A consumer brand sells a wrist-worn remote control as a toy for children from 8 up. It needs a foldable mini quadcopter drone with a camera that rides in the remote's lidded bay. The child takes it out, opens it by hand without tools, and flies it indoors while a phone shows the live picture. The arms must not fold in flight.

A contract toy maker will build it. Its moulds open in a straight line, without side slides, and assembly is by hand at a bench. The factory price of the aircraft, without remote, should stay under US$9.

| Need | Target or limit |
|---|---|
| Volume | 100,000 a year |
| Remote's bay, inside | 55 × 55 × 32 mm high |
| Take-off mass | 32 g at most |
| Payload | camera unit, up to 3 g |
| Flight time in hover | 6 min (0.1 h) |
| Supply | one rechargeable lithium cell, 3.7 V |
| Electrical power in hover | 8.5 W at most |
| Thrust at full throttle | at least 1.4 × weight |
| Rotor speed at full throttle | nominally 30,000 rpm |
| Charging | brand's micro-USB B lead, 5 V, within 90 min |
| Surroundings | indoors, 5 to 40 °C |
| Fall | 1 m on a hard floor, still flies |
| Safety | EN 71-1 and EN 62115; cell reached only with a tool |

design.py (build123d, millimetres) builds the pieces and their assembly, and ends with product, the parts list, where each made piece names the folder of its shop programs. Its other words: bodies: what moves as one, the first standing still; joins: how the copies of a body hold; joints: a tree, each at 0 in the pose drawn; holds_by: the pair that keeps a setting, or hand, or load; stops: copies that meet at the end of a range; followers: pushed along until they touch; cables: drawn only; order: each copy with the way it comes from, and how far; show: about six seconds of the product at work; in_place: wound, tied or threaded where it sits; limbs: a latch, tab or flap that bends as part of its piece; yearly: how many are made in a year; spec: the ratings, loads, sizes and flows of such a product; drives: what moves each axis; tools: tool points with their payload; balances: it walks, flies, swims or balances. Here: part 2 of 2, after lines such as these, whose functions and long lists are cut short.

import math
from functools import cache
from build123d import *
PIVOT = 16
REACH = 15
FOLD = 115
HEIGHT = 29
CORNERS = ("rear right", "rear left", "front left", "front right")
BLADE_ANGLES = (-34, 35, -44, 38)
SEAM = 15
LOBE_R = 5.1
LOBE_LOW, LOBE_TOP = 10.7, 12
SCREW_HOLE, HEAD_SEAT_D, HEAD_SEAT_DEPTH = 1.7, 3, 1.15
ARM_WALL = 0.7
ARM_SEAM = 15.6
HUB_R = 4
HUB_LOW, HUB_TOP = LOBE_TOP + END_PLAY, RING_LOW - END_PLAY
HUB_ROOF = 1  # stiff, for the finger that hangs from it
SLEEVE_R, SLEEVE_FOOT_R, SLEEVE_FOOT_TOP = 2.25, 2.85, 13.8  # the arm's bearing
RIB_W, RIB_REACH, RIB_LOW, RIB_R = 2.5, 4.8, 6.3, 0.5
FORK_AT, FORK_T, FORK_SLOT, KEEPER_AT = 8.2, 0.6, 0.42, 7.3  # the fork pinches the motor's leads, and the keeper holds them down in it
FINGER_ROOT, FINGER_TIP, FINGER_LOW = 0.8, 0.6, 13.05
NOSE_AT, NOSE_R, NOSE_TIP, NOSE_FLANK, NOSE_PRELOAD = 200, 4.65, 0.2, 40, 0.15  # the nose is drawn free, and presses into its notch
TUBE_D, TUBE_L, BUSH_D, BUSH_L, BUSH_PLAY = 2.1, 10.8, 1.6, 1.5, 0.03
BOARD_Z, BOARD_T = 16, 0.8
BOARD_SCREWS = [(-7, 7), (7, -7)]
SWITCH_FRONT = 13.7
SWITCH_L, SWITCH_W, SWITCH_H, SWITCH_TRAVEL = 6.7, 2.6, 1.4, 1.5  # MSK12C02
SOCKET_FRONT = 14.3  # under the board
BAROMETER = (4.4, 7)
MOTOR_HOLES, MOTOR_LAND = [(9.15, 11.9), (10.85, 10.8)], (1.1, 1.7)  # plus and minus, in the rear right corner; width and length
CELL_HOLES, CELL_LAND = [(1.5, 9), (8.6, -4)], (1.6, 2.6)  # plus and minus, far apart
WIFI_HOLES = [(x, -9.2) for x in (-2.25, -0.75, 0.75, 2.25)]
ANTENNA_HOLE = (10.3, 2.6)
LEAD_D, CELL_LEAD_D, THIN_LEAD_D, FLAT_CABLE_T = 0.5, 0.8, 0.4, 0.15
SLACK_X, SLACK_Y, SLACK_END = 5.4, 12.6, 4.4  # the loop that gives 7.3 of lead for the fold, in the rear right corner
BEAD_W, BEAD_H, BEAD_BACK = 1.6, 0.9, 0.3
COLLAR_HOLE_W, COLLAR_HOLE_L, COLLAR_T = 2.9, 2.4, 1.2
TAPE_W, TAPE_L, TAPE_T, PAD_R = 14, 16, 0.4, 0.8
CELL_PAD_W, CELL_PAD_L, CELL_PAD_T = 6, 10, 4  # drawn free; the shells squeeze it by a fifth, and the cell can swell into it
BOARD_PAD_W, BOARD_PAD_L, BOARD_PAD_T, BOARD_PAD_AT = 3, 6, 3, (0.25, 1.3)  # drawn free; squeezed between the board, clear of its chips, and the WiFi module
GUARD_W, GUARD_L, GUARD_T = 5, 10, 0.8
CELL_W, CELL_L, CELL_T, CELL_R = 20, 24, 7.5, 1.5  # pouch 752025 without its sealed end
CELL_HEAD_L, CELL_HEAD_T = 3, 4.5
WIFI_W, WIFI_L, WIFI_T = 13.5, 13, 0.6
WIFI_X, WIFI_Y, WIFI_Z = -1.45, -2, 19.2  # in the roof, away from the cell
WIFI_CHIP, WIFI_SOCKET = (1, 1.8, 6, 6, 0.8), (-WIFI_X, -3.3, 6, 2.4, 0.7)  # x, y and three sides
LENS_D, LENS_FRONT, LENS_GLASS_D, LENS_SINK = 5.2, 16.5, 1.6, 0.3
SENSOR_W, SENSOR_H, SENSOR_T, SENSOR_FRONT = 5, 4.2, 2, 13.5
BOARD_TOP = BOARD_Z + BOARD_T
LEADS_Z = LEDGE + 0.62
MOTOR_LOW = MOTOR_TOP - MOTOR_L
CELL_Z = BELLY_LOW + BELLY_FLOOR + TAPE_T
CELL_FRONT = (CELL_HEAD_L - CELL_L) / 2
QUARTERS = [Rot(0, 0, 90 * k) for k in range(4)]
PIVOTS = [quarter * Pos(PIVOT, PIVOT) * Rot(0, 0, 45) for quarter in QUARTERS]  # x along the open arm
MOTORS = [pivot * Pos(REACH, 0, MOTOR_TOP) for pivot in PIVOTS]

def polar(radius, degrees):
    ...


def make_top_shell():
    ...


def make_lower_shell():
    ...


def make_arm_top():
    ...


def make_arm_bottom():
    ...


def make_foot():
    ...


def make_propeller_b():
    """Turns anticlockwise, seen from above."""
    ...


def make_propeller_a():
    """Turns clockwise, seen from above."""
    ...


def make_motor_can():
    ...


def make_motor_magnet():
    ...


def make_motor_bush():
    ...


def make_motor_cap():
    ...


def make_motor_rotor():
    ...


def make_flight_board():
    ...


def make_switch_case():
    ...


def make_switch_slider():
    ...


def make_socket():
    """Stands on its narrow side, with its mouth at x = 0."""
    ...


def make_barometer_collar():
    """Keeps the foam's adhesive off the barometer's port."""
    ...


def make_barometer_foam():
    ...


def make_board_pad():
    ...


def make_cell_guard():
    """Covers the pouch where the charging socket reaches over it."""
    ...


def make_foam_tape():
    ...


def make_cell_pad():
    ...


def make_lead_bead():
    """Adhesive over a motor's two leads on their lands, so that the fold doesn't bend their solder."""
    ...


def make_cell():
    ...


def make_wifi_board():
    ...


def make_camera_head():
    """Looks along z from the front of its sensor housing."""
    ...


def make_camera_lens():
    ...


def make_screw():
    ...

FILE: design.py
if __name__ == "__main__":
    arm_top, arm_bottom, foot, screw, bead = make_arm_top(), make_arm_bottom(), make_foot(), make_screw(), make_lead_bead()
    can, magnet, bush, cap, rotor = make_motor_can(), make_motor_magnet(), make_motor_bush(), make_motor_cap(), make_motor_rotor()
    propeller_a, propeller_b = make_propeller_a(), make_propeller_b()
    hubs = [Pos(motor.position.X, motor.position.Y) * Rot(0, 0, angle) for motor, angle in zip(MOTORS, BLADE_ANGLES)]
    camera, upward = Pos(0, -SENSOR_FRONT, SEAM) * Rot(90, 0, 0), Rot(180, 0, 0)
    assembly = Compound(children=[
        Location() * make_top_shell(),  # Top shell-1
        Location() * make_lower_shell(),  # Lower shell-1
        *[pivot * arm_top for pivot in PIVOTS],  # Arm top
        *[pivot * arm_bottom for pivot in PIVOTS],  # Arm bottom
        *[pivot * Pos(REACH, 0) * foot for pivot in PIVOTS],  # Foot
        *[motor * can for motor in MOTORS],  # Motor can
        *[motor * magnet for motor in MOTORS],  # Motor magnet
        *[motor * Pos(0, 0, z) * bush for z in (0, BUSH_L - TUBE_L) for motor in MOTORS],  # Motor bush
        *[motor * cap for motor in MOTORS],  # Motor cap
        *[motor * rotor for motor in MOTORS],  # Motor rotor
        hubs[0] * propeller_b,  # Rear propeller B-1
        hubs[1] * propeller_a,  # Rear propeller A-1
        hubs[2] * propeller_b,  # Front propeller B-1
        hubs[3] * propeller_a,  # Front propeller A-1
        Pos(0, 0, BOARD_Z) * make_flight_board(),  # Flight board-1
        Pos(-SWITCH_FRONT, 0, BOARD_TOP) * make_switch_case(),  # Slide switch-1
        Pos(-SWITCH_FRONT, SWITCH_TRAVEL / 2, BOARD_TOP) * make_switch_slider(),  # Switch slider-1
        Pos(-SOCKET_FRONT, 0, BOARD_Z) * upward * make_socket(),  # Charging socket-1
        Pos(*BAROMETER, BOARD_TOP) * make_barometer_collar(),  # Barometer collar-1
        Pos(*BAROMETER, BOARD_TOP + COLLAR_T) * make_barometer_foam(),  # Barometer foam-1
        *[quarter * Pos(0, 0, BOARD_Z) * bead for quarter in QUARTERS],  # Lead bead
        Pos(*BOARD_PAD_AT, WIFI_Z - BOARD_PAD_T) * make_board_pad(),  # Board pad-1
        Pos(0, 0, CELL_Z - TAPE_T) * make_foam_tape(),  # Foam tape-1
        Pos(0, 0, BOARD_Z - CELL_PAD_T) * make_cell_pad(),  # Cell pad-1
        Pos(0, 0, CELL_Z) * make_cell(),  # Cell-1
        Pos((GUARD_W - CELL_W) / 2, 0, CELL_Z + CELL_T) * make_cell_guard(),  # Cell guard-1
        Pos(WIFI_X, WIFI_Y, WIFI_Z) * make_wifi_board(),  # WiFi module-1
        camera * make_camera_head(),  # Camera head-1
        camera * make_camera_lens(),  # Camera lens-1
        *[pivot * Pos(0, 0, LOBE_LOW + HEAD_SEAT_DEPTH) * upward * screw for pivot in PIVOTS],  # Screw
        *[Pos(x, y, BOARD_Z) * upward * screw for x, y in BOARD_SCREWS],  # Screw
    ])

MOTOR = "coreless DC motor 615, 3.7 V 3.5 W, 52000 rpm, 1.6 ohm, shaft 0.8"  # sold in two hands, told apart by the leads' colours; one name for both
SWITCH = "slide switch MSK12C02 SPDT, 12 V 0.05 A"  # it carries only the gate current of Q5
CAMERA = "camera head 0.3 MP with lens and flat cable"
GREY, BLACK = "#85858a plastic", "#242427 plastic"
PROPELLERS = ["Rear propeller B-1", "Rear propeller A-1", "Front propeller B-1", "Front propeller A-1"]
ROTOR_HANDS = (1, -1, 1, -1)
# The winding gives 0.66 mN m an ampere. Hover is 24600 rpm at 0.46 A; full throttle 31000 rpm at 0.85 A, with 11 g of thrust a rotor.
ROTOR_RPM, ROTOR_RATED, ROTOR_PEAK = 52000, 0.0005, 0.0008  # speed without load; N m at full throttle and at the current limit, estimated for a 615 motor
UP, DOWN = [0, 0, 1], [0, 0, -1]
NUMBERED = list(enumerate(CORNERS, 1))
# folded into its 50 mm square by hand, each propeller lies along its flank
STOWED = {**{f"{corner} fold": FOLD for corner in CORNERS},
          **{f"{corner} rotor": ROTOR_HANDS[n - 1] * ((90 * n - BLADE_ANGLES[n - 1] - FOLD) % 180 - 90) for n, corner in NUMBERED}}


def spot(place, *point):
    return list((place * Pos(*point)).position)


def way(place, *direction):
    return list(Vector(direction).normalized().rotate(Axis.Z, place.orientation.Z))


def stator(n):
    return [f"Motor can-{n}", f"Motor magnet-{n}", f"Motor bush-{n}", f"Motor bush-{n + 4}", f"Motor cap-{n}"]


def motor_lead(n, side):
    """From the end cap up the rib and through the fork; clockwise round the sleeve, so that folding winds it on round the horn; by a loop of slack to its land."""
    bend, y, z, low = 3.2 * LEAD_D, side * 0.27, LEADS_Z - side * 0.26, RIB_LOW + ARM_WALL + 0.3
    riser, wrap = REACH - RIB_REACH + ARM_WALL + 0.35, SLEEVE_R + LEAD_D / 2 + 0.02
    (x, tip), land_z = MOTOR_HOLES[side < 0], BOARD_Z - LEAD_D / 2
    turn_r = (x - SLACK_X) / 2
    in_arm = [((REACH + 0.5, y, MOTOR_LOW), (-1, 0, -0.7)), ((riser + bend, y, low), (-1, 0, 0)), ((riser, y, low + bend), UP), ((riser, y, z - bend), UP),
              ((riser - bend, y / 2, z), (-1, -y / 2, 0)), ((FORK_AT, 0, z), (-1, 0, 0)), ((HUB_R + 1, 0, z), (-1, 0, 0)),
              *(((*polar(wrap, angle), z), (*polar(1, angle - 90), 0)) for angle in (-45, -90, -135))]
    in_frame = [((PIVOT - 2.6, PIVOT - 2.1, z), (-1, 0, 0)), ((SLACK_X + 2.2, SLACK_Y, z), (-1, 0, 0)), ((SLACK_X, SLACK_Y - 2.2, z), (0, -1, 0)),
                ((SLACK_X, SLACK_END + turn_r, z), (0, -1, 0)), ((SLACK_X + turn_r, SLACK_END, z), (1, 0, 0)), ((x, SLACK_END + turn_r, z), (0, 1, 0)),
                ((x, tip - BEAD_BACK - 0.3, land_z), (0, 1, 0)), ((x, tip, land_z), (0, 1, 0))]
    runs = ((f"{CORNERS[n - 1]} arm", PIVOTS[n - 1], in_arm), ("frame", QUARTERS[n - 1], in_frame))
    colours = ("white", "black") if ROTOR_HANDS[n - 1] > 0 else ("red", "blue")
    return {"d": LEAD_D, "finish": f"{colours[side < 0]} plastic", "through": [[body, spot(place, *at), way(place, *to)] for body, place, run in runs for at, to in run]}


def lead(d, colour, *run):
    return {"d": d, "finish": f"{colour} plastic", "through": [["frame", list(at), list(to)] for at, to in run]}


def cell_leads():
    """From the cell's head past the camera and the pad. They are soldered while the cell is loose, turned forward over the nose; then it is laid back on its pad."""
    (plus_x, plus_y), (minus_x, minus_y), lane = *CELL_HOLES, CELL_PAD_W / 2 + CELL_LEAD_D
    bend, land_z, lane_z = 3.2 * CELL_LEAD_D, BOARD_Z - CELL_LEAD_D / 2, CELL_Z + CELL_T + CELL_LEAD_D / 2 + 0.1
    head_y, head_z = CELL_FRONT - CELL_HEAD_L / 2 - 0.3, CELL_Z + CELL_R / 3 + CELL_HEAD_T
    left, right = ([((x, head_y, head_z), UP), ((x, head_y + 3, lane_z), (0, 1, 0)), ((x, -CELL_PAD_L / 2, lane_z), (0, 1, 0))] for x in (-lane, lane))
    return [lead(CELL_LEAD_D, "red", *left, ((-lane, 0, lane_z), (0, 1, 0)), ((-lane, plus_y - bend, land_z - 1), (0, 1, 0.35)),
                 ((bend - lane, plus_y, land_z), (1, 0, 0)), ((plus_x, plus_y, land_z), (1, 0, 0))),
            lead(CELL_LEAD_D, "black", *right, ((lane, 0, lane_z + 0.3), (0, 1, 0.15)), (((lane + minus_x) / 2, bend, land_z - 1.1), (1, 0, 0.2)),
                 ((minus_x, 0, land_z - 0.2), (0, -1, 0.2)), ((minus_x, minus_y + CELL_LAND[1], land_z), (0, -1, 0)), ((minus_x, minus_y, land_z), (0, -1, 0)))]


def wifi_lead(hole, colour):
    """From the module's back into the top of the board; it is soldered on the open underside."""
    (x, y), bend = hole, 3.3 * THIN_LEAD_D
    return lead(THIN_LEAD_D, colour, ((x, WIFI_Y, WIFI_Z), (0, -1, -0.7)), ((x, WIFI_Y - 2.5, WIFI_Z - 0.8), (0, -1, 0)), ((x, y + bend, WIFI_Z - 0.8), (0, -1, 0)),
                ((x, y, WIFI_Z - 0.8 - bend), DOWN), ((x, y, BOARD_Z), DOWN))


def arm_steps(n):
    return [{"put": [f"Arm bottom-{n}"]}, {"put": [f"Foot-{n}"], "from": DOWN, "travel": 6},
            {"put": [*stator(n), f"Motor rotor-{n}"], "from": UP, "travel": 14}, {"put": [f"Arm top-{n}"], "from": UP, "travel": 16}]


product = {
    "name": "DH800 folding mini quadcopter drone (toy, with camera)",
    "yearly": 100000,
    "pieces": {
        "Top shell": {"folder": "top_shell", "material": "ABS", "finish": "#77777a metallic paint"},
        "Lower shell": {"folder": "lower_shell", "material": "ABS", "finish": BLACK},
        "Arm top": {"folder": "arm_top", "material": "PA6", "finish": BLACK},
        "Arm bottom": {"folder": "arm_bottom", "material": "PA6", "finish": BLACK},
        "Foot": {"folder": "foot", "material": "TPE", "finish": "black rubber"},
        "Front propeller A": {"folder": "propeller_a", "material": "PA6", "finish": GREY},
        "Front propeller B": {"folder": "propeller_b", "material": "PA6", "finish": GREY},
        "Rear propeller A": {"folder": "propeller_a", "material": "PA6", "finish": BLACK},
        "Rear propeller B": {"folder": "propeller_b", "material": "PA6", "finish": BLACK},
        "Flight board": {"folder": "flight_board", "material": "FR4", "finish": "green"},
        "Barometer collar": {"folder": "barometer_collar", "material": "foam", "finish": "black foam"},
        "Barometer foam": {"folder": "barometer_foam", "material": "foam", "finish": "black foam"},
        "Foam tape": {"folder": "foam_tape", "material": "foam", "finish": "black foam"},
        "Board pad": {"folder": "board_pad", "material": "foam", "finish": "black foam"},
        "Cell pad": {"folder": "cell_pad", "material": "foam", "finish": "black foam"},
        "Cell guard": {"folder": "cell_guard", "material": "foam", "finish": "black foam"},
        "Lead bead": {"bought": "wire-tacking epoxy resin, dispensed", "material": "epoxy resin", "finish": "white plastic", "grams": 0.005},
        "Motor can": {"bought": MOTOR, "material": "steel", "finish": "nickel", "grams": 0.6},
        "Motor magnet": {"bought": MOTOR, "material": "neodymium", "finish": "dark grey steel", "grams": 0.7},
        "Motor bush": {"bought": MOTOR, "material": "sintered bronze", "finish": "bronze", "grams": 0.02},
        "Motor cap": {"bought": MOTOR, "material": "PA6", "finish": "white plastic", "grams": 0.06},
        "Motor rotor": {"bought": MOTOR, "material": "steel", "finish": "copper", "grams": 0.4},
        "Slide switch": {"bought": SWITCH, "material": "steel", "finish": "#e8e2c4 plastic", "grams": 0.08},
        "Switch slider": {"bought": SWITCH, "material": "PA6", "finish": "#b0834a plastic", "grams": 0.02},
        "Charging socket": {"bought": "socket micro-USB B without flange, Molex 47346-1001, 10000 matings", "material": "steel", "finish": "nickel", "grams": 0.2},
        # the thermistor works the cell's own protection strip, so the cell has two leads
        "Cell": {"bought": "lithium polymer battery 752025, 3.7 V 250 mAh 25C, with protection and thermistor", "finish": "aluminium", "grams": 7.2},
        "WiFi module": {"bought": "WiFi video module 2.4 GHz, 3.7 V 0.6 W, with wire antenna", "material": "FR4", "finish": "#1d3f8a plastic", "grams": 0.5},
        "Camera head": {"bought": CAMERA, "material": "ABS", "finish": BLACK, "grams": 0.2},
        "Camera lens": {"bought": CAMERA, "material": "glass", "finish": "#2c3f9a glass", "grams": 0.004},
        "Screw": {"bought": "TAPPING 1.4x4"},
    },
    "bodies": {
        "frame": ["Top shell-1", "Lower shell-1"],
        **{f"{corner} arm": [f"Arm top-{n}", f"Arm bottom-{n}", f"Foot-{n}", *stator(n)] for n, corner in NUMBERED},
        **{f"{corner} rotor": [f"Motor rotor-{n}", PROPELLERS[n - 1]] for n, corner in NUMBERED},
        "slider": ["Switch slider-1"],
    },
    "joins": [
        # the latch closes the pod; the motor can and the sleeve centre the halves, and at the hub they lie between the shells
        *[[f"Arm top-{n}", f"Arm bottom-{n}", "snap"] for n, _ in NUMBERED],
        *[[f"Foot-{n}", f"Arm bottom-{n}", "snap"] for n, _ in NUMBERED],
        *[[f"Motor can-{n}", f"Arm {half}-{n}", "press"] for n, _ in NUMBERED for half in ("bottom", "top")],
        *[[PROPELLERS[n - 1], f"Motor rotor-{n}", "press"] for n, _ in NUMBERED],
        ["Slide switch-1", "Flight board-1", "solder"],
        ["Charging socket-1", "Flight board-1", "solder"],
        ["Barometer collar-1", "Flight board-1", "glue"],
        ["Barometer foam-1", "Barometer collar-1", "glue"],
        *[[f"Lead bead-{n}", "Flight board-1", "glue"] for n, _ in NUMBERED],
        ["Board pad-1", "WiFi module-1", "glue"],
        ["Cell pad-1", "Flight board-1", "glue"],
        ["Foam tape-1", "Lower shell-1", "glue"],
        ["Cell-1", "Foam tape-1", "glue"],
        ["Cell guard-1", "Cell-1", "glue"],
    ],
    "joints": [
        *[{"name": f"{corner} fold", "type": "hinge", "on": "frame", "moves": f"{corner} arm", "at": spot(PIVOTS[n - 1], 0, 0, ARM_SEAM), "axis": UP,
           "range": [0, FOLD], "holds_by": [f"Arm top-{n}", "Lower shell-1"]} for n, corner in NUMBERED],
        *[{"name": f"{corner} rotor", "type": "hinge", "on": f"{corner} arm", "moves": f"{corner} rotor", "at": spot(MOTORS[n - 1], 0, 0, 0),
           "axis": [0, 0, ROTOR_HANDS[n - 1]]} for n, corner in NUMBERED],
        {"name": "power switch", "type": "slide", "on": "frame", "moves": "slider", "at": [-SWITCH_FRONT, SWITCH_TRAVEL / 2, BOARD_TOP + SWITCH_H / 2], "axis": [0, -1, 0],
         "range": [0, SWITCH_TRAVEL], "holds_by": ["Switch slider-1", "Slide switch-1"]},
    ],
    "stops": [
        *[{"joint": f"{corner} fold", "at": at, "between": [f"Arm bottom-{n}", "Lower shell-1"]} for n, corner in NUMBERED for at in (0, FOLD)],
        *[{"joint": "power switch", "at": at, "between": ["Switch slider-1", "Slide switch-1"]} for at in (0, SWITCH_TRAVEL)],
    ],
    "limbs": [{"name": f"{corner} detent", "of": f"Arm top-{n}", "box": [[-LOBE_R, -3, FINGER_LOW - 0.1], [-2.15, 0.3, HUB_TOP - HUB_ROOF - 0.4]],
               "at": spot(PIVOTS[n - 1], *polar(HUB_R - FINGER_ROOT / 2, NOSE_AT), HUB_TOP - HUB_ROOF), "axis": way(PIVOTS[n - 1], *polar(1, NOSE_AT + 90), 0),
               "range": [0, 6.5]} for n, corner in NUMBERED],
    "followers": [{"joint": f"{corner} detent", "between": [f"{corner} detent", "Lower shell-1"], "toward": -1} for n, corner in NUMBERED],
    "drives": [{"joint": f"{corner} rotor", "by": [f"Motor can-{n}", f"Motor rotor-{n}"], "rated": ROTOR_RATED, "peak": ROTOR_PEAK, "speed": ROTOR_RPM * 6} for n, corner in NUMBERED],
    "tools": [{"on": "Camera head-1", "at": [0, -LENS_FRONT, SEAM], "payload_kg": 0.003}],
    "balances": True,
    # Rails: CELL, 3.7 V from the pouch cell, 2.1 A in hover and 3.6 A at full throttle, through two 0.8 leads to J1.
    #   Its return passes the shunt R18. U1 holds the current to 5.2 A, and stops the motors when it finds one jammed.
    #   VBAT, behind Q5, which the slide switch turns on: the four motors (1.25 A each at most), the WiFi module (0.16 A) and the blue LED.
    #   +3V0, 30 mA from U5: controller U1, gyro U2, barometer U3, radio U4 and the red LED.
    #   CHARGE, 5 V 0.26 A from the micro-USB socket J2 to the charger U6.
    # Motors: Q1 to Q4 switch the low side, D1 to D4 freewheel; two 0.5 leads each, pinched in the arm's fork, soldered on M1 to M4 and tacked there.
    # WiFi module: supply and serial line by four leads to J3; camera head: flat cable to the module; radio: quarter-wave wire in J4.
    # The emergency stop is on the remote; on the aircraft the slide switch cuts the drives.
    "cables": [
        *[motor_lead(n, side) for n, _ in NUMBERED for side in (1, -1)],
        *cell_leads(),
        *map(wifi_lead, WIFI_HOLES, ("red", "black", "yellow", "white")),
        lead(FLAT_CABLE_T, "orange", ((0, SENSOR_T - SENSOR_FRONT, BOARD_Z), (0, 1, 1.5)), ((0, -10.6, 17.5), (0, 1, 1.2)), ((0, -8.6, 20.2), (0, 1, 1.3)), ((0, -7.7, 20.8), (0, 1, 0)),
             ((0, WIFI_Y + WIFI_SOCKET[1] - WIFI_SOCKET[3] / 2, WIFI_Z + WIFI_T + WIFI_SOCKET[4] / 2), (0, 1, -0.6))),
        lead(LEAD_D, "grey", ((*ANTENNA_HOLE, BOARD_TOP), UP), ((9.8, 4.6, 18.8), (-0.2, 1, 0.1)), ((8.8, 9, 18.8), (-0.5, 1, 0)), ((5.5, 11.4, 18.4), (-1, 0, 0)), ((-8.5, 11.4, 18.4), (-1, 0, 0)),
             ((-11.3, 8.6, 18.4), (0, -1, 0))),
        lead(LEAD_D, "grey", ((-6.5, 3.2, WIFI_Z + WIFI_T), (1, 0, 1.2)), ((-2, 2.2, 21.8), (1, -0.3, 0)), ((4, -1, 21.6), (1, -0.6, -0.2)), ((9.2, -6.5, 20), (0.4, -1, -0.2)), ((11, -11, 19), (0.5, -1, -0.3))),
    ],
    "order": [
        {"put": ["Top shell-1"]},
        {"group": "camera", "steps": [{"put": ["Camera head-1", "Camera lens-1"]}]},
        *[{"put": [copy], "from": DOWN, "travel": 12} for copy in ("WiFi module-1", "@camera", "Board pad-1")],
        {"group": "board", "steps": [{"put": ["Flight board-1"]}, {"put": ["Charging socket-1"], "from": DOWN, "travel": 4},
                                     {"put": ["Slide switch-1", "Switch slider-1"], "from": UP, "travel": 4},
                                     *[{"put": [copy], "from": UP, "travel": 4} for copy in ("Barometer collar-1", "Barometer foam-1")]]},
        {"put": ["@board"], "from": DOWN, "travel": 12},
        {"put": ["Screw-5", "Screw-6"], "from": DOWN, "travel": 10},
        *[step for n, corner in NUMBERED for step in ({"group": corner, "steps": arm_steps(n)}, {"put": [f"@{corner}"], "from": DOWN, "travel": 18})],
        {"put": [f"Lead bead-{n}" for n, _ in NUMBERED], "in_place": "poured"},
        {"put": ["Cell pad-1"], "from": DOWN, "travel": 8},
        {"group": "cell", "steps": [{"put": ["Cell-1"]}, {"put": ["Cell guard-1"], "from": UP, "travel": 4}]},
        {"put": ["@cell"], "from": DOWN, "travel": 4},
        {"group": "belly", "steps": [{"put": ["Lower shell-1"]}, {"put": ["Foam tape-1"], "from": UP, "travel": 14}]},
        {"put": ["@belly"], "from": DOWN, "travel": 16},
        {"put": [f"Screw-{n}" for n, _ in NUMBERED], "from": DOWN, "travel": 8},
        {"put": PROPELLERS, "from": UP, "travel": 6},
    ],
    "show": [
        {"move": STOWED, "seconds": 1.4},
        {"move": dict.fromkeys(STOWED, 0), "seconds": 1.4},
        {"move": {"power switch": SWITCH_TRAVEL}, "seconds": 0.4},
        {"light": True, "seconds": 0.3},
        {"move": {f"{corner} rotor": 3600 for corner in CORNERS}, "seconds": 3, "steady": True},
    ],
    "spec": {"grams": 28, "size": [None, None, HEIGHT], "volts": 3.7, "watts": 8.5, "run_hours": 0.1, "use": "toy", "celsius": [5, 40], "rpm": 30000},
}
